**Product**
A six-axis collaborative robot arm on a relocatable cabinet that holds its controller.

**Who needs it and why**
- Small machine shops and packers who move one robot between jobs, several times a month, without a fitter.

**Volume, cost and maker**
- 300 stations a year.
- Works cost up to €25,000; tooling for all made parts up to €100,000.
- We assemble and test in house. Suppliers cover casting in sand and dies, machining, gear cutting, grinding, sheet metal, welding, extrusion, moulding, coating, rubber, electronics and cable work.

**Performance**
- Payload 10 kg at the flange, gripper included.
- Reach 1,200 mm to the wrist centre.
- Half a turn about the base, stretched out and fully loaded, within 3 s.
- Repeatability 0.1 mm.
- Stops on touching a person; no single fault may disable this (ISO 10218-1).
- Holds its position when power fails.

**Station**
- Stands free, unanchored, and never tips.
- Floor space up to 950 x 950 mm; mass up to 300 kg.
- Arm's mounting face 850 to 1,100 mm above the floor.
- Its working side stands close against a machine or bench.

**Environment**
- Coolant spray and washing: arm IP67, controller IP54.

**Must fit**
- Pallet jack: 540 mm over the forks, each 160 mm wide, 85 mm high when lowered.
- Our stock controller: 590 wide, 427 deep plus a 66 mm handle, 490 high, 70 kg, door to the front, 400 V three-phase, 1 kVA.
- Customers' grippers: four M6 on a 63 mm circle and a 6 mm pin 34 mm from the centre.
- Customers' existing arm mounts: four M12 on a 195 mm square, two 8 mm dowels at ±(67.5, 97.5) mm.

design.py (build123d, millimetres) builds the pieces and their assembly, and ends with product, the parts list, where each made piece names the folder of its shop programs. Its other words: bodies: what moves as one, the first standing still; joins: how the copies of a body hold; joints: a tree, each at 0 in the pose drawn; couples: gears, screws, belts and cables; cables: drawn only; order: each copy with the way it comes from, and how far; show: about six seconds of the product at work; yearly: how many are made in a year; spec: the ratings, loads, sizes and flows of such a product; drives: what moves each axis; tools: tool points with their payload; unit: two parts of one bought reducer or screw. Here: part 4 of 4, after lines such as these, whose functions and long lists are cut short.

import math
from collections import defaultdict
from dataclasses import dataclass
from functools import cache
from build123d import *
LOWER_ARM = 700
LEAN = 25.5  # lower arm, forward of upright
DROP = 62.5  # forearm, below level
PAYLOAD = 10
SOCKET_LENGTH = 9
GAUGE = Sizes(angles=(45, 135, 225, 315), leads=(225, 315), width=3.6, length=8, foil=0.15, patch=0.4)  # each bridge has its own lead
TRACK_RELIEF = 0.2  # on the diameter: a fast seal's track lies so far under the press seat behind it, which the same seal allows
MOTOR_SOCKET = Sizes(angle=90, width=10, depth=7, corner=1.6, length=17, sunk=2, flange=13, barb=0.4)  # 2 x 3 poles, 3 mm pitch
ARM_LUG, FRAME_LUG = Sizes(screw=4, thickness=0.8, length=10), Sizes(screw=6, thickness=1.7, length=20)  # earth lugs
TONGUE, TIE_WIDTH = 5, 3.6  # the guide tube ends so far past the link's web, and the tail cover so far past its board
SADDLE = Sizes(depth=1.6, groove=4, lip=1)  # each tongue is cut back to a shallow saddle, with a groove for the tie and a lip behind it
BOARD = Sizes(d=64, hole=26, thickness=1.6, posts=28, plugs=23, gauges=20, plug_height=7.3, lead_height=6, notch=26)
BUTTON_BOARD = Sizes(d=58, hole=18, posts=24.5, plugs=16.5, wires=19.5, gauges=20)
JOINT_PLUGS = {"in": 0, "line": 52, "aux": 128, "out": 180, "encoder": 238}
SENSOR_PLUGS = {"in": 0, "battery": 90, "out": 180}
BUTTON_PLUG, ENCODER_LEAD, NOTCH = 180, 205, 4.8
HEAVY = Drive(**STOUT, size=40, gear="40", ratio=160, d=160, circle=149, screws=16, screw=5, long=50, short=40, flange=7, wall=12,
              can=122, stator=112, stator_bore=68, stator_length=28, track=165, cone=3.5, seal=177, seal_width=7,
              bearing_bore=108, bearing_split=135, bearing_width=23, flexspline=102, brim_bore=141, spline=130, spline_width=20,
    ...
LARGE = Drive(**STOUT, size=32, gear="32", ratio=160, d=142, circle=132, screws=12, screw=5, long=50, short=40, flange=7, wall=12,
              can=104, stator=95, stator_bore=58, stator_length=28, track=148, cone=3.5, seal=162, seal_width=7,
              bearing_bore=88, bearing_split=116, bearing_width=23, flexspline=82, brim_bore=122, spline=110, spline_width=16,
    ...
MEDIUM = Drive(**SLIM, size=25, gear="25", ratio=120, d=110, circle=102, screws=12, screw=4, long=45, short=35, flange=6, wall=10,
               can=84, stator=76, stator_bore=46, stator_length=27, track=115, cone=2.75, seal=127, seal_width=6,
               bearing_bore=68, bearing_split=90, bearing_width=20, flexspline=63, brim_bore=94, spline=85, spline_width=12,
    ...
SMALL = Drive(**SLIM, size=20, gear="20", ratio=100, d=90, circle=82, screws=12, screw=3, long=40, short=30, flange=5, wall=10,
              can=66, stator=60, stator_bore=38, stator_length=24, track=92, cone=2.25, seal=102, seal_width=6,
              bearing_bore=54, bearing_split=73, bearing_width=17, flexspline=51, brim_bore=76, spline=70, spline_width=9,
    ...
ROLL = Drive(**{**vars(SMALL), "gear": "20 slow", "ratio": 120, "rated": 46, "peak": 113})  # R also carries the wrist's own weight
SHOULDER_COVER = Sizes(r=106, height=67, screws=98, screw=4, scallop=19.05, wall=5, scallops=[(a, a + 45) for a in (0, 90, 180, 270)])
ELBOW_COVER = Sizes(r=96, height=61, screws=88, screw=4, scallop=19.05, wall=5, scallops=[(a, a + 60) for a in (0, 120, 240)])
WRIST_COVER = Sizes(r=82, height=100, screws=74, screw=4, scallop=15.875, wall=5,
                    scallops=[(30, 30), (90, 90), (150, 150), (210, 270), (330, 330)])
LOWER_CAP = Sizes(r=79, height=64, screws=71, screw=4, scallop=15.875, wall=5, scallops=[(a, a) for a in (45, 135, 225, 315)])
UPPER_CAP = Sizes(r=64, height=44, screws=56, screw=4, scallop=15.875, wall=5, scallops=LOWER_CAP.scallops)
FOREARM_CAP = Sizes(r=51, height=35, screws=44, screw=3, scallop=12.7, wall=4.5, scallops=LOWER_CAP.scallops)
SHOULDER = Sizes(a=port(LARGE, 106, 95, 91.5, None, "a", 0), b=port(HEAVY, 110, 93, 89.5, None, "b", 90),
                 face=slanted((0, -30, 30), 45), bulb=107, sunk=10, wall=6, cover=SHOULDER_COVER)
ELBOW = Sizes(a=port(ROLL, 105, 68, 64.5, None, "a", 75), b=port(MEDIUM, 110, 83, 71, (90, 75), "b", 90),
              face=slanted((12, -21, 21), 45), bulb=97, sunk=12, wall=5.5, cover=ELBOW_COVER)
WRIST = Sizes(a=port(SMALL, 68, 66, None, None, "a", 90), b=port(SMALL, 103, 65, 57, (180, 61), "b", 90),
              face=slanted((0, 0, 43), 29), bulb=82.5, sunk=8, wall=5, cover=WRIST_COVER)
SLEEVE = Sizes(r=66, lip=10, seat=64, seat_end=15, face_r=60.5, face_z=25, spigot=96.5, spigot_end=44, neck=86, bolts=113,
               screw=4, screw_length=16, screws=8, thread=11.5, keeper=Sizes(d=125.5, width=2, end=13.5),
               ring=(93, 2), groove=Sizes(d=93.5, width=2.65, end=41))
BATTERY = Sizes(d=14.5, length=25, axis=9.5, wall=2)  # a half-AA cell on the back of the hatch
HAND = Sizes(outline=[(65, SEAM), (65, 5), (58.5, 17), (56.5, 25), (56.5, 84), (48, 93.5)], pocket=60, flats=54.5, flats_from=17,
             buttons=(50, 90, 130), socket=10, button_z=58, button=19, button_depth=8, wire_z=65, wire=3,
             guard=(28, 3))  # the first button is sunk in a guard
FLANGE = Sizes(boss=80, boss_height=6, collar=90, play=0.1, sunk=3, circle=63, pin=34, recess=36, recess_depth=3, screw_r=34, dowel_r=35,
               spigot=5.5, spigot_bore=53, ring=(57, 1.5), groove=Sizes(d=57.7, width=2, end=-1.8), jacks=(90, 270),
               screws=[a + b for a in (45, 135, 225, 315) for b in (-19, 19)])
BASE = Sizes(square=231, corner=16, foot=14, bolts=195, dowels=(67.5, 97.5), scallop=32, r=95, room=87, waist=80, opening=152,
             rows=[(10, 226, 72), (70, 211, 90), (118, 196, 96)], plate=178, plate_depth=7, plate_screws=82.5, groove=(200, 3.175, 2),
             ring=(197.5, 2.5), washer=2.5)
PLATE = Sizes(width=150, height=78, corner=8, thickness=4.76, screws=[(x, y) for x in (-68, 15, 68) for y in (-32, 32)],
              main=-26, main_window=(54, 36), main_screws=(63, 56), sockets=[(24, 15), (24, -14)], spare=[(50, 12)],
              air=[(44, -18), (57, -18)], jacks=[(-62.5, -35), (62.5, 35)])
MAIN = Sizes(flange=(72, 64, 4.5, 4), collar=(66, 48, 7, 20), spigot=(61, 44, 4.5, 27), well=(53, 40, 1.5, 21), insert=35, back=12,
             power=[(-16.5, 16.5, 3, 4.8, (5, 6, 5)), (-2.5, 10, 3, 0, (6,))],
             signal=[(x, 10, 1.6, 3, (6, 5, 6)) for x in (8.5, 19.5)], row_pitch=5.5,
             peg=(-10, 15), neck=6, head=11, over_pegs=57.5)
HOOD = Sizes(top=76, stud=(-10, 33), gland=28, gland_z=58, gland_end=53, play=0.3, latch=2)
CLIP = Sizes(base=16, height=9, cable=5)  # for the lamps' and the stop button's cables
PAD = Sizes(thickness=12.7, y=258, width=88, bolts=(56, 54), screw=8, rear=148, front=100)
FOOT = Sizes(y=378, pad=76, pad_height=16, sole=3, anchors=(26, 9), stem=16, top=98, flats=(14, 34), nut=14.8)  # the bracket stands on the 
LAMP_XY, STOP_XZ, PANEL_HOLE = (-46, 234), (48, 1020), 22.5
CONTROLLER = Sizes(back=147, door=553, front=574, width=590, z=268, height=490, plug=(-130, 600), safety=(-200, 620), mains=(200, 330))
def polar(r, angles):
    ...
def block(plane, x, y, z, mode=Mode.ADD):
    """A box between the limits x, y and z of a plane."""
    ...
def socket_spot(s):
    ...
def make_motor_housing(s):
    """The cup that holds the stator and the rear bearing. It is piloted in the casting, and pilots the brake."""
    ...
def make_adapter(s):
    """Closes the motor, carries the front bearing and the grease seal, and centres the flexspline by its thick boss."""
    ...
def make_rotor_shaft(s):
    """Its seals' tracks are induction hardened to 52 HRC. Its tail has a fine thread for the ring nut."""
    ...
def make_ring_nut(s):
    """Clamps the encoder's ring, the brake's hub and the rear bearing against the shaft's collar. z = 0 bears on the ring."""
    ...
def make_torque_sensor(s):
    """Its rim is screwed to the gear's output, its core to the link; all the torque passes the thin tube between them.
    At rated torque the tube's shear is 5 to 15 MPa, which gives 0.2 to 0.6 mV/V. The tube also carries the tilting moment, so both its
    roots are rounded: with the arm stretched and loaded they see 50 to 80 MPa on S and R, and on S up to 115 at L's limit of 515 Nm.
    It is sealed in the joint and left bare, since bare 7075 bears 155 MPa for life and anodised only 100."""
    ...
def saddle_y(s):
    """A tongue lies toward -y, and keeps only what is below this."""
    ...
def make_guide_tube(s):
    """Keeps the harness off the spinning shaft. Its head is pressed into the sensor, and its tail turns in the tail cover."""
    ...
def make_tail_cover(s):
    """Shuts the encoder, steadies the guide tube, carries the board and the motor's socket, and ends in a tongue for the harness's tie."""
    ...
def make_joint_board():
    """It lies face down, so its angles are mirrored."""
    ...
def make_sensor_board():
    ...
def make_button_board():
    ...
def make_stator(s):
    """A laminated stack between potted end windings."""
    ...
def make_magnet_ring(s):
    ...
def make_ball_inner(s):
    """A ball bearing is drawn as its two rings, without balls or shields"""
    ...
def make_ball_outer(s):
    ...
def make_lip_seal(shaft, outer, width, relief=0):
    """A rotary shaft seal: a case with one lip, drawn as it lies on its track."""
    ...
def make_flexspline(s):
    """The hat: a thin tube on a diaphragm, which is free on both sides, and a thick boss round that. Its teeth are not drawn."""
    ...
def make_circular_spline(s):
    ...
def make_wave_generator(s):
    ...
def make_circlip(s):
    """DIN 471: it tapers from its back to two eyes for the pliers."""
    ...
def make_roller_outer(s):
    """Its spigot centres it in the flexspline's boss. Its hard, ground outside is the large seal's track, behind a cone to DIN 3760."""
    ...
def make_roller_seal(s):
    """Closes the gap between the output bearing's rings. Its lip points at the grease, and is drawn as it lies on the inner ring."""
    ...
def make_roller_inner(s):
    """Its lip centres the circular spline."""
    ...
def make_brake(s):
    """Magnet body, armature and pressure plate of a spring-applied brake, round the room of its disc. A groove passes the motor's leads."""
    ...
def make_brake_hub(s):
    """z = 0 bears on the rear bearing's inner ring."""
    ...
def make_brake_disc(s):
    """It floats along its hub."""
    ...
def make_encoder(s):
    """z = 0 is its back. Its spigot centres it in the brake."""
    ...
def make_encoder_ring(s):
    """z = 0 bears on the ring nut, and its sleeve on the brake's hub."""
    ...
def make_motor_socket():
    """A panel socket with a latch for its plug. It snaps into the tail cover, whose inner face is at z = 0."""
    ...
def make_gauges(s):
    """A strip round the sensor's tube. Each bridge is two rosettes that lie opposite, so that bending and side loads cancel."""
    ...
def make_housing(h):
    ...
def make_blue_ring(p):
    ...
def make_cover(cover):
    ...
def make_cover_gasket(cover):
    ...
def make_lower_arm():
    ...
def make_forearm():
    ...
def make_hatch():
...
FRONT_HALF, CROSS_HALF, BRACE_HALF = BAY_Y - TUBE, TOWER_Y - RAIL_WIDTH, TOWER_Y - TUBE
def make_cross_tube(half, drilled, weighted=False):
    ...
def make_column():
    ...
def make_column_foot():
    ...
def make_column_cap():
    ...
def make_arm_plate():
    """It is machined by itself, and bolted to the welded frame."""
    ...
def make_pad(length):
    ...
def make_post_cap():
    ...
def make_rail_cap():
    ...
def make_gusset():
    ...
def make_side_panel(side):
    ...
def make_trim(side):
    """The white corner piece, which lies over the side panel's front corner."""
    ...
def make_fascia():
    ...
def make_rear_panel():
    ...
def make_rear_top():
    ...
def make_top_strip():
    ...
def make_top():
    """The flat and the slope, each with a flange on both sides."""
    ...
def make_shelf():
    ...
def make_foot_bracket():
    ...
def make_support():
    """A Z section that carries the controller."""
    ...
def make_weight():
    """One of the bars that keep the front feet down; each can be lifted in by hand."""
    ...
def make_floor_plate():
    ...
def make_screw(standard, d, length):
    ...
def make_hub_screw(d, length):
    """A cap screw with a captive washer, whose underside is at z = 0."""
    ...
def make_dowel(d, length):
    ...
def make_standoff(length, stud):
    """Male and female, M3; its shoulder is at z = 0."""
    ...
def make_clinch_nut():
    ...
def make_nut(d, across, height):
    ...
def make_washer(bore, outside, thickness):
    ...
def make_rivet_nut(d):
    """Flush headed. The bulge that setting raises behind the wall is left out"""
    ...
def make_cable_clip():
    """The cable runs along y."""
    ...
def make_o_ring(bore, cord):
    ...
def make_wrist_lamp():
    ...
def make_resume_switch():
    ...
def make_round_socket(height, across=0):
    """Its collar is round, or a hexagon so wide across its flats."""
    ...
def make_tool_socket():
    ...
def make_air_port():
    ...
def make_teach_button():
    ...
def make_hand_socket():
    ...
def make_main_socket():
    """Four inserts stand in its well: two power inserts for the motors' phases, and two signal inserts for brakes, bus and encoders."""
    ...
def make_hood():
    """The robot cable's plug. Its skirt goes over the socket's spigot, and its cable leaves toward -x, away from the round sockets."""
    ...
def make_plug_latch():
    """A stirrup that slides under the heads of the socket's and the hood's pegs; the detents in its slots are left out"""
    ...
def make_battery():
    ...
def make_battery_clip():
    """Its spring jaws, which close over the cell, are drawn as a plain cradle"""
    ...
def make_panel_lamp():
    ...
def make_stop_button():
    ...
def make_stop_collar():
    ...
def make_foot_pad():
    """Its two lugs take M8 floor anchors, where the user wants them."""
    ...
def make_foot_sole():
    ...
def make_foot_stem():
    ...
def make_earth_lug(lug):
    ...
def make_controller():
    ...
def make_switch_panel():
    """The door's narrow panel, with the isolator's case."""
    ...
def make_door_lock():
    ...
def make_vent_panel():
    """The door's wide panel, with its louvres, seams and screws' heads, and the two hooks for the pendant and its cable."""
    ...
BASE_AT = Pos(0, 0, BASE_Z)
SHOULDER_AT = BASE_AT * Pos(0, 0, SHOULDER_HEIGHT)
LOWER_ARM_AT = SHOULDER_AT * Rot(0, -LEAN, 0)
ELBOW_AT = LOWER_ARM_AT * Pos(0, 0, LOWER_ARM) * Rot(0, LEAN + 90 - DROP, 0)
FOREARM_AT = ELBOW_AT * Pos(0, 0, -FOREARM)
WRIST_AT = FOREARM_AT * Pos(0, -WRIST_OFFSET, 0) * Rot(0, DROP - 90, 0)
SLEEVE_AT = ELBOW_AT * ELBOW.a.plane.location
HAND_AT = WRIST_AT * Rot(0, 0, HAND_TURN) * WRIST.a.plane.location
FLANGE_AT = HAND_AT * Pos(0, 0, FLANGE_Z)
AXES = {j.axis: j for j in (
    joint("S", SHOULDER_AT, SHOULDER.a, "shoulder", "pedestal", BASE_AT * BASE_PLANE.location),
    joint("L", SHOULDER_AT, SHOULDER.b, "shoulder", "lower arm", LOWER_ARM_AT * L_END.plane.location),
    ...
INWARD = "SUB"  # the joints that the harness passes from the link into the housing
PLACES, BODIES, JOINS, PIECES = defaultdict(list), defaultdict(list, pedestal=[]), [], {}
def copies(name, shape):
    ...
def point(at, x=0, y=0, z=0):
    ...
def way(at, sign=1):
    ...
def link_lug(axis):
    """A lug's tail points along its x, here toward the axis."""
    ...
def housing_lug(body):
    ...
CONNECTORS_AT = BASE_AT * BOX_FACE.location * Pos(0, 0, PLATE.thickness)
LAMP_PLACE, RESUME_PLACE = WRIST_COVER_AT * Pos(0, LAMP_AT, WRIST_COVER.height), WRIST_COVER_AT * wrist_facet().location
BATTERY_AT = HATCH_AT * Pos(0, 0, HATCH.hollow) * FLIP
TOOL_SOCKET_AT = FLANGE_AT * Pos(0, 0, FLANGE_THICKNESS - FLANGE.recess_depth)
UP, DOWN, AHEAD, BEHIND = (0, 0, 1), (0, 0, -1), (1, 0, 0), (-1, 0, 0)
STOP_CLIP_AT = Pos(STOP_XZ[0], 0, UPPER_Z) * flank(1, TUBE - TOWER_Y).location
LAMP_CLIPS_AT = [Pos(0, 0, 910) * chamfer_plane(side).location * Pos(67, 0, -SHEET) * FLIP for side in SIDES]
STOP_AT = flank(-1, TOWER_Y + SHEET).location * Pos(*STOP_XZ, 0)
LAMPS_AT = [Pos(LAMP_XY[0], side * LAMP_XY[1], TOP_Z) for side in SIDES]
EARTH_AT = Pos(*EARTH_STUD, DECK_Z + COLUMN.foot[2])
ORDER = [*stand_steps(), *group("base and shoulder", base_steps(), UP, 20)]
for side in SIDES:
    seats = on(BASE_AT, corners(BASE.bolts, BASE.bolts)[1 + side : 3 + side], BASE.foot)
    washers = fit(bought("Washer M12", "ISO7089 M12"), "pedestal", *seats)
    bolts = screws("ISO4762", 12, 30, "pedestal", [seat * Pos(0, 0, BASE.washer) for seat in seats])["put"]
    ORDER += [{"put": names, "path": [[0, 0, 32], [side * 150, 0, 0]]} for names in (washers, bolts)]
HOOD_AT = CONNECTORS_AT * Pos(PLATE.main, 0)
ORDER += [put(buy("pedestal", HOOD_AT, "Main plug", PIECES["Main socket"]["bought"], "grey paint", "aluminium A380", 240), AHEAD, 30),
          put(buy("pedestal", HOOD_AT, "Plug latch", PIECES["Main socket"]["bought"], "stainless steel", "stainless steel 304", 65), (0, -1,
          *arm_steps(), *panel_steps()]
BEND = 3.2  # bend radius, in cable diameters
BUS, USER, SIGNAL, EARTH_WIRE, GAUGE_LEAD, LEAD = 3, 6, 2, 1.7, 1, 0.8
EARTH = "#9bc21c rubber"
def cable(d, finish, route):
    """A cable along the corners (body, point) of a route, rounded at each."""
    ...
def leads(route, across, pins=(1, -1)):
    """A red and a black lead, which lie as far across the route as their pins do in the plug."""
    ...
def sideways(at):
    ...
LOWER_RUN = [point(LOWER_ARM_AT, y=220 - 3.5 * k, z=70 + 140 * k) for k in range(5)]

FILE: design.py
SPINE = [("pedestal", point(HOOD_AT, z=-MAIN.back)), ("pedestal", point(HOOD_AT, z=-30)), ("pedestal", point(BASE_AT, 44, -8, 24)),
         ("pedestal", point(BASE_AT, z=24)), ("shoulder", point(SHOULDER_AT)),
         ("lower arm", point(LOWER_ARM_AT, y=250)), *(("lower arm", p) for p in LOWER_RUN),
         ("lower arm", point(LOWER_ARM_AT, y=228, z=LOWER_ARM)), ("elbow", point(ELBOW_AT)),
         ("forearm", point(FOREARM_AT, z=280)), ("forearm", point(FOREARM_AT, y=4, z=190)), ("forearm", point(FOREARM_AT, y=21, z=60)),
         ("forearm", point(FOREARM_AT, y=40)), ("wrist", point(WRIST_AT)), ("hand", point(TOOL_SOCKET_AT, z=-SOCKET_LENGTH))]
CROSSES = {"S": 3, "L": 4, "U": 11, "R": 12, "B": 16, "T": 17}  # the corner before each joint
# The bundle turns by so much before these corners, along the lower arm and the forearm, and so meets every joint with the saddle under it
TWISTS = {**dict.fromkeys(range(7, 11), (90 + DROP - 2 * LEAN) / 4), 15: 90 - DROP}
ENTRIES = dict(zip("SLURBT", "SSUUBB"))  # the joint by which the harness enters each drive's housing
# Each cable's place on a saddle, across it and above it: an axis's letter is its motor cable, and with "line" its encoder's pair.
# Those that leave first lie on top. They fill 40 % of the bores of S and U, and three quarters of what each tie encloses.
LANES = {"user": (-1.2, 3.2), "bus": (3.2, 2.4), "earth": (2.4, 4.6),
         "B": (1.5, 6.9), "T": (4.8, 5.1), "B line": (-5.2, 3.4), "T line": (-1, 7.2),
         "U": (-5, 6.2), "R": (-2.9, 8.9), "U line": (-0.1, 9), "R line": (4, 7.6),
         "S": (7.3, 8.7), "L": (2.8, 10.9), "S line": (-0.7, 10.9), "L line": (6.2, 12)}
# Where cables leave the main socket's back: the motors' from the two power inserts, the encoders' from the signal insert furthest from those
WIDE_X, NARROW_X, ENCODERS_X = MAIN.power[0][0], MAIN.power[1][0], MAIN.signal[1][0]
OUTLETS = {"S": (WIDE_X, -12), "L": (WIDE_X, -4), "R": (WIDE_X, 4), "U": (WIDE_X, 12), "T": (NARROW_X, -8), "B": (NARROW_X, 8),
           **{f"{axis} line": (ENCODERS_X, (k - 2.5) * MAIN.row_pitch) for k, axis in enumerate("BRTLSU")}}


def lane_spot(name, s):
    """A cable's place about the axis of a cartridge."""
    return LANES[name][0], LANES[name][1] - s.tube_bore / 2


def bundle(axis):
    """The cables that pass through a joint, with their diameters."""
    onward = [a for a in AXES if CROSSES[ENTRIES[a]] >= CROSSES[axis]]
    return {"user": USER, "bus": BUS, "earth": EARTH_WIRE, **{a: AXES[a].drive.cable for a in onward}, **{f"{a} line": SIGNAL for a in onward}}


def make_cable_tie(axis):
    """Drawn tight round a tongue and the cables on it."""
    s = AXES[axis].drive
    x, top = max(((lane_spot(name, s)[0], lane_spot(name, s)[1] + d / 2) for name, d in bundle(axis).items()), key=lambda spot: spot[1])
    with BuildSketch() as held:
        Circle(s.tube / 2)
        split(bisect_by=Plane.XZ.offset(-saddle_y(s)))
        for name, d in bundle(axis).items():
            with Locations(lane_spot(name, s)):
                Circle(d / 2)
        make_hull()
    with BuildPart() as part:
        with BuildSketch():
            offset(held.sketch, 1)
            add(held.sketch, mode=Mode.SUBTRACT)
        extrude(amount=TIE_WIDTH / 2, both=True)
        block(Plane.XY, (x - 2.5, x + 2.5), (top + 0.3, top + 4), (-SADDLE.groove / 2, SADDLE.groove / 2))
    return part.part


@cache
def lane(name):
    """The spine's corners, moved aside to one cable's place in the bundle, and at the main socket to its insert."""
    points = [p for _, p in SPINE]
    ways = [(b - a).normalized() for a, b in zip(points, points[1:])]
    ways, moved = ways[:1] + ways + ways[-1:], {}
    for indices in (range(CROSSES["S"] + 1, len(points)), range(CROSSES["S"], -1, -1)):
        up, along = sideways(AXES["S"].fixed), ways[CROSSES["S"] + 1]
        for k in indices:
            up = up.rotate(Axis((0, 0, 0), along), TWISTS.get(k, 0))
            x, y = lane_spot(name, LARGE if k < min(TWISTS) else SMALL)
            aside, mitre = up.cross(along) * x + up * y, (ways[k] + ways[k + 1]).normalized()
            moved[k] = points[k] + aside - along * (aside.dot(mitre) / along.dot(mitre))
            up, along = up - mitre * (2 * up.dot(mitre)), ways[k + (indices.step > 0)]
    if name in OUTLETS:
        moved.update({k: points[k] + point(HOOD_AT, *OUTLETS[name]) - point(HOOD_AT) for k in (0, 1)})
    return [(body, moved[k]) for k, (body, _) in enumerate(SPINE)]


def in_joint(name, axis, z):
    """The point of a cable's lane at the level z of a cartridge."""
    at, p = AXES[axis].fixed, lane(name)[CROSSES[axis]][1]
    return p + Vector(way(at)) * (z - (p - point(at)).dot(Vector(way(at))))


def joint_plug(axis, plug, d, rise=0):
    """From a plug on a joint board, straight up to where its cable has room to turn; and that level."""
    j = AXES[axis]
    (x, y), z = polar(BOARD.plugs, [JOINT_PLUGS[plug]])[0], j.drive.board_z - BOARD.thickness
    turn_z = z - BOARD.plug_height - BEND * d - rise
    return [(j.case, point(j.fixed, x, y, z)), (j.case, point(j.fixed, x, y, turn_z))], turn_z


def board_top(s):
    return s.web_z + s.standoff + BOARD.thickness


def sensor_plug(axis, plug, d, rise=0):
    j = AXES[axis]
    (x, y), z = polar(BOARD.plugs, [SENSOR_PLUGS[plug]])[0], board_top(j.drive)
    turn_z = z + BOARD.plug_height + BEND * d + rise
    return [(j.link, point(j.out, x, y, z)), (j.link, point(j.out, x, y, turn_z))], turn_z


def branch(name, axis, d, end):
    """From the base's connector along a lane into a drive's housing, and from there to the end given."""
    j, entry = AXES[axis], AXES[ENTRIES[axis]]
    if j is entry:
        level_z = (end[0][1] - point(j.fixed)).dot(Vector(way(j.fixed)))
    else:
        level_z = min((end[0][1] - point(entry.fixed)).dot(Vector(way(entry.fixed))), entry.drive.tail_z - BEND * d)
    leave = in_joint(name, entry.axis, entry.drive.tail_z - BEND * d - 2 if axis == "T" else level_z)
    over = [(j.case, Vector(leave.X, leave.Y, end[0][1].Z))] if axis == "T" else []
    return [*lane(name)[: CROSSES[entry.axis] + 1], (j.case, leave), *over, *end]


def drive_cables(axis):
    """From the base's connector: the motor's and the brake's cores to the socket, and the encoder's own pair to the joint board."""
    j, s = AXES[axis], AXES[axis].drive
    mouth = s.encoder_z + MOTOR_SOCKET.sunk - MOTOR_SOCKET.length
    socket = [(j.case, point(j.fixed, *socket_spot(s)[0], z)) for z in (mouth - 6 - BEND * s.cable - 8 * (axis == "T"), mouth)]
    line = joint_plug(axis, "line", SIGNAL, 14 * (axis == "T"))[0][::-1]
    return [cable(s.cable, "orange rubber", branch(axis, axis, s.cable, socket)),
            cable(SIGNAL, "blue rubber", branch(f"{axis} line", axis, SIGNAL, line))]


def joint_cables(axis):
    """The bus through a joint, and the leads of its stator, brake, encoder and gauges."""
    j, inward, s = AXES[axis], axis in INWARD, AXES[axis].drive
    board, low = joint_plug(axis, "in" if inward else "out", BUS)
    if axis == "T":  # the button board's plug lies flat, and faces the axis
        high = board_top(s) + 2.2
        sensor = [(j.link, point(j.out * Rot(0, 0, BUTTON_PLUG), BUTTON_BOARD.plugs - 2, 0, high))]
    else:
        sensor, high = sensor_plug(axis, "out" if inward else "in", BUS)
    aside = [(j.case, point(j.fixed, 9, 4, low))] if axis == "B" else []  # round a screw of the board of T
    cables = [cable(BUS, "violet rubber", [*sensor, (j.link, in_joint("bus", axis, high)),
                                           (j.case, in_joint("bus", axis, low)), *aside, *board[::-1]])]
    at, back = j.fixed * Pos(*socket_spot(s)[0]), s.encoder_z + MOTOR_SOCKET.sunk
    cables.append(cable(s.cable, "orange rubber", [(j.case, point(at, z=z)) for z in (s.stator_z, back)]))
    cables += leads([(j.case, point(at, z=z)) for z in (s.brake_z, back)], point(at, 4) - point(at))
    (board, low), (x, y) = joint_plug(axis, "encoder", SIGNAL), polar(BOARD.notch + NOTCH / 2, [ENCODER_LEAD])[0]
    cables.append(cable(SIGNAL, "grey rubber", [(j.case, point(j.fixed, x, y, z)) for z in (s.encoder_z, low)] + board[::-1]))
    r, top = s.hub / 2 + GAUGE.patch + GAUGE_LEAD / 2, board_top(s) + BOARD.lead_height + BEND * GAUGE_LEAD
    route = [(r, s.gauge_z), (r, top), (BOARD.gauges, top), (BOARD.gauges, board_top(s))]
    return cables + [cable(GAUGE_LEAD, "yellow rubber", [(j.link, point(j.out * Rot(0, 0, angle), x, 0, z)) for x, z in route])
                     for angle in GAUGE.leads]


def user_cable():
    """It has a loop in the wrist, which gives the length to wire the tool's socket outside the flange."""
    socket, way_in = CONNECTORS_AT * Pos(*PLATE.sockets[1]), lane("user")
    turn_up, turn_down = in_joint("user", "B", SMALL.tail_z - BEND * USER), in_joint("user", "T", SMALL.tail_z - 10)
    up, aside = Vector(way(WRIST_AT)), sideways(WRIST_AT)
    loop = [turn_up, turn_up + up * 70, turn_up + up * 70 - aside * 42, turn_up + up * 38 - aside * 42, turn_down]
    end = [in_joint("user", "T", board_top(SMALL) - 2), *(point(TOOL_SOCKET_AT, z=-SOCKET_LENGTH - z) for z in (5, 0))]
    return cable(USER, "green rubber", [("pedestal", point(socket, z=-SOCKET_LENGTH)), ("pedestal", point(socket, z=-35)),
                                        *way_in[2 : CROSSES["T"]], *(("wrist", p) for p in loop), *(("hand", p) for p in end)])


def arm_cables():
    cables = [c for axis in AXES for c in drive_cables(axis) + joint_cables(axis)] + [user_cable()]
    plug, bus = lambda *words: sensor_plug(*words, BUS)[0], lane("bus")
    for route in (bus[:2] + plug("S", "in")[::-1],
                  *(plug(a, "out") + bus[CROSSES[a] + 2 : CROSSES[b]] + plug(b, "in")[::-1] for a, b in ("LU", "RB")),
                  *(joint_plug(a, "out", BUS)[0] + joint_plug(b, "in", BUS)[0][::-1] for a, b in ("SL", "UR", "BT"))):
        cables.append(cable(BUS, "violet rubber", route))
    pole, low, high = BATTERY.length / 2, BATTERY.axis + 2, BATTERY.axis + BATTERY.d / 2 + 4
    run = [point(FOREARM_AT, -14, 15, 185), point(FOREARM_AT, -13, 24, 60), *(p for _, p in sensor_plug("B", "battery", LEAD, 4)[0][::-1])]
    for end, colour in ((1, "red"), (-1, "black")):  # one from each end of the cell
        tag = [point(BATTERY_AT, 0, end * y, z) for y, z in ((pole, low), (pole + 5, low), (pole + 5, high))]
        aside = point(FOREARM_AT, 0.6 * end) - point(FOREARM_AT)
        cables.append(cable(LEAD, f"{colour} rubber", [("forearm", p) for p in tag + [p + aside for p in run]]))
    for place, axis, pins in ((LAMP_PLACE, "B", (1, 0)), (RESUME_PLACE, "T", (1, -1))):
        cables += leads([("wrist", point(place, z=-14)), ("wrist", point(place, z=-22)), *joint_plug(axis, "aux", LEAD)[0][::-1]],
                        point(WRIST_AT, 1.25) - point(WRIST_AT), pins)
    for angle, plane in zip((*HAND.buttons, HAND.socket), button_planes()):
        back, r, top = math.hypot(plane.origin.X, plane.origin.Y) - HAND.button_depth, BOARD.notch + 2, board_top(SMALL)
        over = top + BOARD.lead_height + BEND * LEAD
        route = ((back, HAND.wire_z), (r, HAND.wire_z), (r, over), (BUTTON_BOARD.wires, over), (BUTTON_BOARD.wires, top))
        at = HAND_AT * Rot(0, 0, angle)
        cables += leads([("hand", point(at, x, 0, z)) for x, z in route], sideways(at), (-0.5, 0.5))
    return cables


def earth_wires():
    """From the main socket's earth pole to the base's lug, across each joint from the link's lug to the housing's, and along each link."""

    def from_link(axis):
        j, at, over = AXES[axis], link_lug(axis), AXES[axis].drive.web_z + 7.5
        return [(j.link, point(at, ARM_LUG.length - 4, 0, 1.7)), (j.link, point(at, ARM_LUG.length - 1, 0, 1.7)),
                (j.link, point(at, ARM_LUG.length + 2.5, 0, 7.5))], (j.link, in_joint("earth", axis, over))

    middle, runs = lane("earth"), []
    for axis, j in AXES.items():
        (lug, inside), at = from_link(axis), housing_lug(j.case)
        runs.append([*lug, inside, (j.case, in_joint("earth", axis, j.drive.tail_z - 14)),
                     (j.case, point(at, ARM_LUG.length + 10, 0, 1.7)), (j.case, point(at, ARM_LUG.length - 4, 0, 1.7))])
    lug, inside = from_link("S")
    runs.append([*middle[: CROSSES["S"] + 1], inside, *lug[::-1]])
    for a, b in ("LU", "RB"):
        (first, start), (last, end) = from_link(a), from_link(b)
        runs.append([*first, start, *middle[CROSSES[a] + 1 : CROSSES[b] + 1], end, *last[::-1]])
    return [cable(EARTH_WIRE, EARTH, run) for run in runs]


def pedestal_cables():
    c = CONTROLLER
    x, (y, z), hood = c.back - 28, c.safety, point(HOOD_AT, -HOOD.gland_end, 0, HOOD.gland_z)
    held = point(STOP_CLIP_AT, z=CLIP.height)
    routes = [(16, "black rubber", [hood, (hood.X, c.plug[0], hood.Z), (hood.X, c.plug[0], 890), (x, c.plug[0], 790), (x, *c.plug)]),
              (CLIP.cable, "yellow rubber", [point(STOP_AT, z=-41.5), (held.X, held.Y, STOP_XZ[1]), (held.X, held.Y, 800),
                                             (x + 12, y, 700), (x + 12, y, z)]),
              (4, EARTH, [point(EARTH_AT, FRAME_LUG.length, 0, 1), point(EARTH_AT, 28, 0, 3), point(EARTH_AT, 55, 0, 14),
                          (x, y, 400), (x, y, z - 70)])]
    for at, clip, back in zip(LAMPS_AT, LAMP_CLIPS_AT, (-6, 6)):
        lamp, held = point(at, z=-36), point(clip, z=CLIP.height)
        down = [lamp, (lamp.X, lamp.Y, 1020), (held.X, held.Y, 960), (held.X, held.Y, 860)]
        routes.append((CLIP.cable, "grey rubber", [*down, (x - 14, 0.6 * lamp.Y, 760), (x - 14, y + back, 690), (x - 14, y + back, z)]))
    return [cable(d, finish, [("pedestal", p) for p in route]) for d, finish, route in routes]


if __name__ == "__main__":
    assembly = Compound(children=[
        *copies("Front tube", make_cross_tube(FRONT_HALF, True, True)),  # Front tube
        *copies("Rivet nut M5", make_rivet_nut(5)),  # Rivet nut M5
        *copies("Side rail near", make_side_rail(-1)),  # Side rail near
        *copies("Rivet nut M6", make_rivet_nut(6)),  # Rivet nut M6
        *copies("Side rail far", make_side_rail(1)),  # Side rail far
        *copies("Rear tube", make_cross_tube(CROSS_HALF, False)),  # Rear tube
        *copies("Cross tube", make_cross_tube(CROSS_HALF, True)),  # Cross tube
        *copies("Column foot", make_column_foot()),  # Column foot
        *copies("Column", make_column()),  # Column
        *copies("Gusset", make_gusset()),  # Gusset
        *copies("Rail cap", make_rail_cap()),  # Rail cap
        *copies("Rear pad", make_pad(PAD.rear)),  # Rear pad
        *copies("Front pad", make_pad(PAD.front)),  # Front pad
        *copies("Column cap", make_column_cap()),  # Column cap
        *copies("Post near", make_post(-1)),  # Post near
        *copies("Post far", make_post(1)),  # Post far
        *copies("Upper front tube", make_cross_tube(FRONT_HALF, False)),  # Upper front tube
        *copies("Brace tube", make_cross_tube(BRACE_HALF, False)),  # Brace tube
        *copies("Upper rail near", make_upper_rail(-1)),  # Upper rail near
        *copies("Cable clip", make_cable_clip()),  # Cable clip
        *copies("Post cap", make_post_cap()),  # Post cap
        *copies("Upper rail far", make_upper_rail(1)),  # Upper rail far
        *copies("Arm plate", make_arm_plate()),  # Arm plate
        *copies("Cap screw M10x20", make_screw("ISO4762", 10, 20)),  # Cap screw M10x20
        *copies("Foot bracket", make_foot_bracket()),  # Foot bracket
        *copies("Countersunk screw M8x20", make_screw("ISO10642", 8, 20)),  # Countersunk screw M8x20
        *copies("Foot pad", make_foot_pad()),  # Foot pad
        *copies("Foot sole", make_foot_sole()),  # Foot sole
        *copies("Foot stem", make_foot_stem()),  # Foot stem
        *copies("Lock nut", make_nut(16, 24, FOOT.nut)),  # Lock nut
        *copies("Controller", make_controller()),  # Controller
        *copies("Switch panel", make_switch_panel()),  # Switch panel
        *copies("Vent panel", make_vent_panel()),  # Vent panel
        *copies("Door lock", make_door_lock()),  # Door lock
        *copies("Earth lug", make_earth_lug(FRAME_LUG)),  # Earth lug
        *copies("Cap screw M6x12", make_screw("ISO4762", 6, 12)),  # Cap screw M6x12
        *copies("Controller support", make_support()),  # Controller support
        *copies("Cap screw M6x16", make_screw("ISO4762", 6, 16)),  # Cap screw M6x16
        *copies("Front weight", make_weight()),  # Front weight
        *copies("Cap screw M6x110", make_screw("ISO4762", 6, 110)),  # Cap screw M6x110
        *copies("Cap screw M8x16", make_screw("ISO4762", 8, 16)),  # Cap screw M8x16
        *copies("Floor plate", make_floor_plate()),  # Floor plate
        *copies("Button screw M5x12", make_screw("ISO7380", 5, 12)),  # Button screw M5x12
        *copies("Dowel 8x20", make_dowel(8, 20)),  # Dowel 8x20
        *copies("Base", make_base()),  # Base

        *copies("Lip seal 148x162", make_lip_seal(148, 162, 7)),  # Lip seal 148x162
        *copies("Shoulder housing", make_housing(SHOULDER)),  # Shoulder housing
        *copies("Blue ring S", make_blue_ring(AXES["S"].port)),  # Blue ring S
        *copies("Dowel 6x16", make_dowel(6, 16)),  # Dowel 6x16
        *copies("Motor housing 32", make_motor_housing(LARGE)),  # Motor housing 32
        *copies("Adapter flange 32", make_adapter(LARGE)),  # Adapter flange 32
        *copies("Rotor shaft 32", make_rotor_shaft(LARGE)),  # Rotor shaft 32
        *copies("Stator 32", make_stator(LARGE)),  # Stator 32
        *copies("Magnet ring 32", make_magnet_ring(LARGE)),  # Magnet ring 32
        *copies("Bearing 6806 inner", make_ball_inner(LARGE)),  # Bearing 6806 inner
        *copies("Bearing 6806 outer", make_ball_outer(LARGE)),  # Bearing 6806 outer
        *copies("Lip seal 30x40", make_lip_seal(30, 40, 4, TRACK_RELIEF)),  # Lip seal 30x40
        *copies("Flexspline 32", make_flexspline(LARGE)),  # Flexspline 32
        *copies("Circular spline 32", make_circular_spline(LARGE)),  # Circular spline 32
        *copies("Wave generator 32", make_wave_generator(LARGE)),  # Wave generator 32
        *copies("Output bearing 32 outer", make_roller_outer(LARGE)),  # Output bearing 32 outer
        *copies("Output bearing 32 inner", make_roller_inner(LARGE)),  # Output bearing 32 inner
        *copies("Output bearing 32 seal", make_roller_seal(LARGE)),  # Output bearing 32 seal
        *copies("Cap screw M5x40", make_screw("ISO4762", 5, 40)),  # Cap screw M5x40
        *copies("Circlip 32", make_circlip(LARGE)),  # Circlip 32
        *copies("Torque sensor 32", make_torque_sensor(LARGE)),  # Torque sensor 32
        *copies("Guide tube 32", make_guide_tube(LARGE)),  # Guide tube 32
        *copies("Strain gauges 32", make_gauges(LARGE)),  # Strain gauges 32
        *copies("Lip seal 28x35", make_lip_seal(28, 35, 4, TRACK_RELIEF)),  # Lip seal 28x35
        *copies("Cap screw M5x30", make_screw("ISO4762", 5, 30)),  # Cap screw M5x30
        *copies("Brake 32", make_brake(LARGE)),  # Brake 32
        *copies("Brake disc 32", make_brake_disc(LARGE)),  # Brake disc 32
        *copies("Brake hub 32", make_brake_hub(LARGE)),  # Brake hub 32
        *copies("Encoder 32", make_encoder(LARGE)),  # Encoder 32
        *copies("Encoder ring 32", make_encoder_ring(LARGE)),  # Encoder ring 32
        *copies("Ring nut 32", make_ring_nut(LARGE)),  # Ring nut 32
        *copies("Tail cover 32", make_tail_cover(LARGE)),  # Tail cover 32
        *copies("Motor socket", make_motor_socket()),  # Motor socket
        *copies("Cap screw M3x16", make_screw("ISO4762", 3, 16)),  # Cap screw M3x16
        *copies("Joint board", make_joint_board()),  # Joint board
        *copies("Pan screw M3x20", make_screw("ISO7045", 3, 20)),  # Pan screw M3x20
        *copies("Cap screw M5x50", make_screw("ISO4762", 5, 50)),  # Cap screw M5x50
        *copies("Blue ring L", make_blue_ring(AXES["L"].port)),  # Blue ring L
        *copies("Motor housing 40", make_motor_housing(HEAVY)),  # Motor housing 40
        *copies("Adapter flange 40", make_adapter(HEAVY)),  # Adapter flange 40
        *copies("Rotor shaft 40", make_rotor_shaft(HEAVY)),  # Rotor shaft 40
        *copies("Stator 40", make_stator(HEAVY)),  # Stator 40
        *copies("Magnet ring 40", make_magnet_ring(HEAVY)),  # Magnet ring 40
        *copies("Flexspline 40", make_flexspline(HEAVY)),  # Flexspline 40
        *copies("Circular spline 40", make_circular_spline(HEAVY)),  # Circular spline 40
        *copies("Wave generator 40", make_wave_generator(HEAVY)),  # Wave generator 40
        *copies("Output bearing 40 outer", make_roller_outer(HEAVY)),  # Output bearing 40 outer
        *copies("Output bearing 40 inner", make_roller_inner(HEAVY)),  # Output bearing 40 inner
        *copies("Output bearing 40 seal", make_roller_seal(HEAVY)),  # Output bearing 40 seal
        *copies("Torque sensor 40", make_torque_sensor(HEAVY)),  # Torque sensor 40
        *copies("Guide tube 40", make_guide_tube(HEAVY)),  # Guide tube 40
        *copies("Strain gauges 40", make_gauges(HEAVY)),  # Strain gauges 40
        *copies("Cap screw M5x35", make_screw("ISO4762", 5, 35)),  # Cap screw M5x35
        *copies("Brake 40", make_brake(HEAVY)),  # Brake 40
        *copies("Brake disc 40", make_brake_disc(HEAVY)),  # Brake disc 40
        *copies("Brake hub 40", make_brake_hub(HEAVY)),  # Brake hub 40
        *copies("Hub screw M8x35", make_hub_screw(8, 35)),  # Hub screw M8x35
        *copies("Cable tie 32", make_cable_tie("S")),  # Cable tie 32
        *copies("Link earth lug", make_earth_lug(ARM_LUG)),  # Link earth lug
        *copies("Button screw M4x6", make_screw("ISO7380", 4, 6)),  # Button screw M4x6
        *copies("Standoff M3x12", make_standoff(LARGE.standoff, 6)),  # Standoff M3x12
        *copies("Sensor board", make_sensor_board()),  # Sensor board
        *copies("Pan screw M3x5", make_screw("ISO7045", 3, 5)),  # Pan screw M3x5
        *copies("Side cover gasket", make_side_gasket()),  # Side cover gasket
        *copies("Side cover", make_side_cover()),  # Side cover
        *copies("Connector gasket", make_connector_gasket()),  # Connector gasket
        *copies("Connector plate", make_connector_plate()),  # Connector plate
        *copies("Cap screw M4x12", make_screw("ISO4762", 4, 12)),  # Cap screw M4x12
        *copies("Main socket", make_main_socket()),  # Main socket
        *copies("Pan screw M3x8", make_screw("ISO7045", 3, 8)),  # Pan screw M3x8
        *copies("Round socket", make_round_socket(11, 20)),  # Round socket
        *copies("Spare socket", make_round_socket(7)),  # Spare socket
        *copies("Air port", make_air_port()),  # Air port
        *copies("Bottom gasket", make_bottom_gasket()),  # Bottom gasket
        *copies("Bottom plate", make_bottom_plate()),  # Bottom plate
        *copies("Button screw M4x10", make_screw("ISO7380", 4, 10)),  # Button screw M4x10
        *copies("Base O ring", make_o_ring(*BASE.ring)),  # Base O ring
        *copies("Washer M12", make_washer(13, 24, BASE.washer)),  # Washer M12
        *copies("Cap screw M12x30", make_screw("ISO4762", 12, 30)),  # Cap screw M12x30
        *copies("Main plug", make_hood()),  # Main plug
        *copies("Plug latch", make_plug_latch()),  # Plug latch
        *copies("Lower arm", make_lower_arm()),  # Lower arm
        *copies("Lip seal 165x177", make_lip_seal(165, 177, 7)),  # Lip seal 165x177
        *copies("Lip seal 115x127", make_lip_seal(115, 127, 6)),  # Lip seal 115x127
        *copies("Hub screw M8x30", make_hub_screw(8, 30)),  # Hub screw M8x30
        *copies("Cable tie 40", make_cable_tie("L")),  # Cable tie 40
        *copies("Elbow housing", make_housing(ELBOW)),  # Elbow housing
        *copies("Blue ring U", make_blue_ring(AXES["U"].port)),  # Blue ring U
        *copies("Dowel 5x12", make_dowel(5, 12)),  # Dowel 5x12
        *copies("Motor housing 25", make_motor_housing(MEDIUM)),  # Motor housing 25
        *copies("Adapter flange 25", make_adapter(MEDIUM)),  # Adapter flange 25
        *copies("Rotor shaft 25", make_rotor_shaft(MEDIUM)),  # Rotor shaft 25
        *copies("Stator 25", make_stator(MEDIUM)),  # Stator 25
        *copies("Magnet ring 25", make_magnet_ring(MEDIUM)),  # Magnet ring 25
        *copies("Bearing 6805 inner", make_ball_inner(MEDIUM)),  # Bearing 6805 inner
        *copies("Bearing 6805 outer", make_ball_outer(MEDIUM)),  # Bearing 6805 outer
        *copies("Lip seal 25x32", make_lip_seal(25, 32, 4, TRACK_RELIEF)),  # Lip seal 25x32
        *copies("Flexspline 25", make_flexspline(MEDIUM)),  # Flexspline 25
        *copies("Circular spline 25", make_circular_spline(MEDIUM)),  # Circular spline 25
        *copies("Wave generator 25", make_wave_generator(MEDIUM)),  # Wave generator 25
        *copies("Output bearing 25 outer", make_roller_outer(MEDIUM)),  # Output bearing 25 outer
        *copies("Output bearing 25 inner", make_roller_inner(MEDIUM)),  # Output bearing 25 inner
        *copies("Output bearing 25 seal", make_roller_seal(MEDIUM)),  # Output bearing 25 seal
        *copies("Cap screw M4x35", make_screw("ISO4762", 4, 35)),  # Cap screw M4x35
        *copies("Circlip 25", make_circlip(MEDIUM)),  # Circlip 25
        *copies("Torque sensor 25", make_torque_sensor(MEDIUM)),  # Torque sensor 25
        *copies("Guide tube 25", make_guide_tube(MEDIUM)),  # Guide tube 25
        *copies("Strain gauges 25", make_gauges(MEDIUM)),  # Strain gauges 25
        *copies("Lip seal 23x32", make_lip_seal(23, 32, 4, TRACK_RELIEF)),  # Lip seal 23x32
        *copies("Cap screw M4x25", make_screw("ISO4762", 4, 25)),  # Cap screw M4x25
        *copies("Brake 25", make_brake(MEDIUM)),  # Brake 25
        *copies("Brake disc 25", make_brake_disc(MEDIUM)),  # Brake disc 25
        *copies("Brake hub 25", make_brake_hub(MEDIUM)),  # Brake hub 25
        *copies("Encoder 25", make_encoder(MEDIUM)),  # Encoder 25
        *copies("Encoder ring 25", make_encoder_ring(MEDIUM)),  # Encoder ring 25
        *copies("Ring nut 25", make_ring_nut(MEDIUM)),  # Ring nut 25
        *copies("Tail cover 25", make_tail_cover(MEDIUM)),  # Tail cover 25
        *copies("Cap screw M4x45", make_screw("ISO4762", 4, 45)),  # Cap screw M4x45
        *copies("Blue ring R", make_blue_ring(AXES["R"].port)),  # Blue ring R
        *copies("Dowel 3x10", make_dowel(3, 10)),  # Dowel 3x10
        *copies("Motor housing 20", make_motor_housing(SMALL)),  # Motor housing 20
        *copies("Adapter flange 20", make_adapter(SMALL)),  # Adapter flange 20
        *copies("Rotor shaft 20", make_rotor_shaft(SMALL)),  # Rotor shaft 20
        *copies("Stator 20", make_stator(SMALL)),  # Stator 20
        *copies("Magnet ring 20", make_magnet_ring(SMALL)),  # Magnet ring 20
        *copies("Flexspline 20 slow", make_flexspline(ROLL)),  # Flexspline 20 slow
        *copies("Circular spline 20 slow", make_circular_spline(ROLL)),  # Circular spline 20 slow
        *copies("Wave generator 20 slow", make_wave_generator(ROLL)),  # Wave generator 20 slow
        *copies("Output bearing 20 outer", make_roller_outer(SMALL)),  # Output bearing 20 outer
        *copies("Output bearing 20 inner", make_roller_inner(SMALL)),  # Output bearing 20 inner
        *copies("Output bearing 20 seal", make_roller_seal(SMALL)),  # Output bearing 20 seal
        *copies("Cap screw M3x30", make_screw("ISO4762", 3, 30)),  # Cap screw M3x30
        *copies("Torque sensor 20", make_torque_sensor(SMALL)),  # Torque sensor 20
        *copies("Guide tube 20", make_guide_tube(SMALL)),  # Guide tube 20
        *copies("Strain gauges 20", make_gauges(SMALL)),  # Strain gauges 20
        *copies("Cap screw M3x20", make_screw("ISO4762", 3, 20)),  # Cap screw M3x20
        *copies("Brake 20", make_brake(SMALL)),  # Brake 20
        *copies("Brake disc 20", make_brake_disc(SMALL)),  # Brake disc 20
        *copies("Brake hub 20", make_brake_hub(SMALL)),  # Brake hub 20
        *copies("Cap screw M3x40", make_screw("ISO4762", 3, 40)),  # Cap screw M3x40
        *copies("Hub screw M6x25", make_hub_screw(6, 25)),  # Hub screw M6x25
        *copies("Cable tie 25", make_cable_tie("U")),  # Cable tie 25
        *copies("Standoff M3x10", make_standoff(SMALL.standoff, 6)),  # Standoff M3x10
        *copies("Forearm sleeve", make_sleeve()),  # Forearm sleeve
        *copies("Lip seal 92x102", make_lip_seal(92, 102, 6)),  # Lip seal 92x102
        *copies("Hub screw M5x16", make_hub_screw(5, 16)),  # Hub screw M5x16
        *copies("Cable tie 20", make_cable_tie("R")),  # Cable tie 20
        *copies("Sleeve O ring", make_o_ring(*SLEEVE.ring)),  # Sleeve O ring
        *copies("Forearm", make_forearm()),  # Forearm
        *copies("Cap screw M4x16", make_screw("ISO4762", 4, 16)),  # Cap screw M4x16
        *copies("Sleeve shell", make_sleeve_shell()),  # Sleeve shell
        *copies("Tapping screw 2.9x9.5", make_screw("TAPPING", 2.9, 9.5)),  # Tapping screw 2.9x9.5
        *copies("Wrist housing", make_housing(WRIST)),  # Wrist housing
        *copies("Blue ring B", make_blue_ring(AXES["B"].port)),  # Blue ring B
        *copies("Flexspline 20", make_flexspline(SMALL)),  # Flexspline 20
        *copies("Circular spline 20", make_circular_spline(SMALL)),  # Circular spline 20
        *copies("Wave generator 20", make_wave_generator(SMALL)),  # Wave generator 20
        *copies("Button section", make_button_section()),  # Button section
        *copies("Teach button", make_teach_button()),  # Teach button
        *copies("Hand socket", make_hand_socket()),  # Hand socket
        *copies("Tool flange", make_tool_flange()),  # Tool flange
        *copies("Flange O ring", make_o_ring(*FLANGE.ring)),  # Flange O ring
        *copies("Button board", make_button_board()),  # Button board
        *copies("Cable tie hand", make_cable_tie("T")),  # Cable tie hand
        *copies("Flange screw M4x16", make_screw("ISO4762", 4, 16)),  # Flange screw M4x16
        *copies("Tool socket", make_tool_socket()),  # Tool socket
        *copies("Flange screw M3x8", make_screw("ISO10642", 3, 8)),  # Flange screw M3x8
        *copies("Wrist lamp", make_wrist_lamp()),  # Wrist lamp
        *copies("Resume switch", make_resume_switch()),  # Resume switch
        *copies("Shoulder cover", make_cover(SHOULDER_COVER)),  # Shoulder cover
        *copies("Shoulder cover gasket", make_cover_gasket(SHOULDER_COVER)),  # Shoulder cover gasket
        *copies("Cover screw M4x12", make_screw("ISO4762", 4, 12)),  # Cover screw M4x12
        *copies("Elbow cover", make_cover(ELBOW_COVER)),  # Elbow cover
        *copies("Elbow cover gasket", make_cover_gasket(ELBOW_COVER)),  # Elbow cover gasket
        *copies("Wrist cover", make_cover(WRIST_COVER)),  # Wrist cover
        *copies("Wrist cover gasket", make_cover_gasket(WRIST_COVER)),  # Wrist cover gasket
        *copies("Lower cap", make_cover(LOWER_CAP)),  # Lower cap
        *copies("Lower cap gasket", make_cover_gasket(LOWER_CAP)),  # Lower cap gasket
        *copies("Upper cap", make_cover(UPPER_CAP)),  # Upper cap
        *copies("Upper cap gasket", make_cover_gasket(UPPER_CAP)),  # Upper cap gasket
        *copies("Forearm cap", make_cover(FOREARM_CAP)),  # Forearm cap
        *copies("Forearm cap gasket", make_cover_gasket(FOREARM_CAP)),  # Forearm cap gasket
        *copies("Cover screw M3x12", make_screw("ISO4762", 3, 12)),  # Cover screw M3x12
        *copies("Hatch", make_hatch()),  # Hatch
        *copies("Battery clip", make_battery_clip()),  # Battery clip
        *copies("Encoder battery", make_battery()),  # Encoder battery
        *copies("Hatch gasket", make_hatch_gasket()),  # Hatch gasket
        *copies("Cover screw M3x10", make_screw("ISO4762", 3, 10)),  # Cover screw M3x10
        *copies("Rear panel", make_rear_panel()),  # Rear panel
        *copies("Top", make_top()),  # Top
        *copies("Rear top", make_rear_top()),  # Rear top
        *copies("Top strip", make_top_strip()),  # Top strip
        *copies("Clinch nut", make_clinch_nut()),  # Clinch nut
        *copies("Panel nut", make_nut(22, 28, 6)),  # Panel nut
        *copies("Status lamp", make_panel_lamp()),  # Status lamp
        *copies("Shelf", make_shelf()),  # Shelf
        *copies("Countersunk screw M5x16", make_screw("ISO10642", 5, 16)),  # Countersunk screw M5x16
        *copies("Countersunk screw M5x12", make_screw("ISO10642", 5, 12)),  # Countersunk screw M5x12
        *copies("Side panel near", make_side_panel(-1)),  # Side panel near
        *copies("Stop collar", make_stop_collar()),  # Stop collar
        *copies("Emergency stop", make_stop_button()),  # Emergency stop
        *copies("Button screw M5x8", make_screw("ISO7380", 5, 8)),  # Button screw M5x8
        *copies("Corner trim near", make_trim(-1)),  # Corner trim near
        *copies("Side panel far", make_side_panel(1)),  # Side panel far
        *copies("Corner trim far", make_trim(1)),  # Corner trim far
        *copies("Fascia", make_fascia()),  # Fascia
    ])

# ---------------------------------------------------------------- the product
FOLD = DROP - LEAN  # how far the elbow is bent past square
BENT = 90 - DROP  # and the wrist from straight
TRAVEL = {  # parent, child, axis, range from the pose as drawn, degrees a second
    "S": ("pedestal", "shoulder", UP, (-180, 180), 130),
    "L": ("shoulder", "lower arm", (0, 1, 0), (LEAN - 180, LEAN + 180), 130),
    "U": ("lower arm", "elbow", (0, 1, 0), (FOLD - 95, FOLD + 265), 180),
    "R": ("elbow", "forearm", way(SLEEVE_AT), (-180, 180), 180),
    "B": ("forearm", "wrist", (0, 1, 0), (BENT - 180, BENT + 180), 250),
    "T": ("wrist", "hand", DOWN, (-180, 180), 250),
}

product = {
    "name": "Six-axis collaborative arm on a relocatable pedestal",
    "yearly": 300,
    "pieces": PIECES,
    "bodies": BODIES,
    "joins": JOINS,
    # The ranges are the arm's own; on the pedestal the controller's zones keep it off the pedestal and off itself
    "joints": [{"name": axis, "type": "hinge", "on": parent, "moves": child, "at": point(AXES[axis].fixed), "axis": line, "range": span}
               for axis, (parent, child, line, span, _) in TRAVEL.items()]
    + [{"name": j.rotor, "type": "hinge", "on": j.case, "moves": j.rotor, "at": point(j.fixed), "axis": TRAVEL[axis][2]}
       for axis, j in AXES.items()],
    # With the flexspline held, the circular spline turns once in ratio + 1 turns of the motor
    "couples": [{"follows": j.rotor, "drive": axis, "ratio": (j.drive.ratio + 1) * (1 if j.case == TRAVEL[axis][0] else -1),
                 "between": j.generator + j.spline, "unit": True} for axis, j in AXES.items()],
    # rated: the lesser of the gear's average torque and motor x ratio x 0.8; peak: the gear's repeated peak, but on L the amplifier's limit.
    # Stretched out level with the full payload, L holds up to 375 Nm and U 130; with the greatest wrist moment R holds 40.
    # Each brake, times its ratio, lies between that load and the gear's peak: S 386, L 515, U 194, R 97, B and T 81 Nm.
    "drives": [{"joint": axis, "by": j.stator + j.magnets, "rated": j.drive.rated, "peak": min(j.drive.peak, 515), "speed": TRAVEL[axis][4],
                "brake": True} for axis, j in AXES.items()],
    "tools": [{"on": "Tool flange-1", "at": point(FLANGE_AT, z=FLANGE_THICKNESS), "payload_kg": PAYLOAD}],
    # The controller sums the tipping moment along each move and stop ramp, from the weight, acceleration and swing of all links and the
    # payload, and slows the move to keep it under 600 Nm, a factor of 1.55. Stretched and loaded, that leaves L an accelerating torque of
    # 310 Nm upright, 240 Nm leaning 45 to 60 degrees over the rear feet, and 110 Nm there while S swings the tool at its limit of 2 m/s.
    # At 60 degrees L's own limit of 515 Nm leaves it 190 Nm.
    # For more, the feet are anchored through their lugs.
    # The safety unit sums the same moment from its own copy of the positions, and stops the arm above 600 Nm.
    # Supply: 380 to 480 V three-phase, 1 kVA, through the controller's isolator; the user's lead enters by its gland.
    # Motor rail: 280 V DC in the controller, whose braking resistor holds it under 400 V when the motors regenerate.
    #   Its six amplifiers reach the motors by 600 V cores, in the robot cable (16) and in one orange cable each:
    #   S 4.4 A and L 5.8 A rated, 10 A peak, 4 x 1 mm2; U 3.3 A, 7 A peak, 4 x 0.5 mm2; R, B, T 1.2 A, 3.6 A peak, 4 x 0.35 mm2.
    #   The fourth core earths the stator.
    #   In main plug and socket all 18 phases lie on the power inserts (500 V 16 A): S, L, U and R on 12 poles, B and T on 6.
    #   The signal inserts (250 V 10 A, 17 poles each) carry 60 V at most: the inner one the 12 brake cores and the bus's 3 supply cores,
    #   the outer one the 12 encoder cores and the bus's 4 data cores. Earth passes by the frame.
    # Brake rail: 24 V, 0.25 A a brake, on a pair of its own in each orange cable, and by red and black leads from the motor's socket.
    #   The safety unit switches both poles and reads them back, and clamps the coil at 60 V, so that it drops at once.
    #   Its release switch opens one brake at a time, to free a trapped person.
    # Feedback: each encoder's data (grey cable, six cores) leaves its joint board on a screened pair of its own (blue) to its amplifier.
    # Logic rail: 24 V, 1 A, which no stop cuts, by the violet bus (24 V, 0 V, battery, RS-485 pairs A and B) from board to board.
    #   Joint boards: 5 V and battery for the encoder, a copy of its position on pair A for the safety unit,
    #   and one input or output: wrist lamp on B, resume switch on T.
    #   Sensor boards: each of a sensor's two bridges has its own six-core lead (yellow), plug, 5 V supply, converter, processor and pair.
    #   Its converter takes the reference from two sense cores at the bridge, so a resistive feed changes no reading. Each channel
    #   measures that reference and tries the signal cores with its burn-out currents; a fault, a silent channel or a difference
    #   between the two makes the safety unit stop the arm.
    #   The sensor board of B takes the 3.6 V battery; on the others that plug is for a service cell.
    #   The button board serves sensor T likewise, and the teach buttons and the hand socket's 24 V input.
    # User cable (green): four Ethernet pairs and user wires, from a round socket on the base to the flange.
    # Earth: green-yellow wires join the main socket's earth pole, the base and each housing and link out to the hand; another earths the frame.
    # The emergency stop (yellow cable, two channels) is of category 1: the amplifiers ramp the arm down within those limits, watched
    #   by the safety unit, whose contactors then cut the motor rail and the brake rail.
    # The status lamps (grey cables) are 24 V outputs of the controller.
    "cables": arm_cables() + earth_wires() + pedestal_cables(),
    # The harness is threaded link by link as the arm goes together, but has no steps of its own
    "order": ORDER,
    "show": [
        {"move": {"S": 50, "L": -12, "U": 22, "B": -10, "T": 95}, "seconds": 1},
        {"move": {"L": -32, "U": 22, "B": 10}, "seconds": 0.8},
        {"move": {"L": -5, "U": 35, "B": -30}, "seconds": 0.8},
        {"move": {"S": -5, "L": 8, "U": 45, "R": 80, "B": 50, "T": -95}, "seconds": 1.3},
        {"move": {"S": -60, "L": -32, "U": 22, "R": 0, "B": 10}, "seconds": 1.3},
        {"move": {"S": 0, "L": 0, "U": 0, "B": 0, "T": 0}, "seconds": 1},
    ],
    "spec": {"grams": 58000 + 70000 + 138000, "volts": 400, "watts": 1000, "mates": [["Tool flange-1", "PCD 63"], ["Base-1", "holes 195"]]},
}
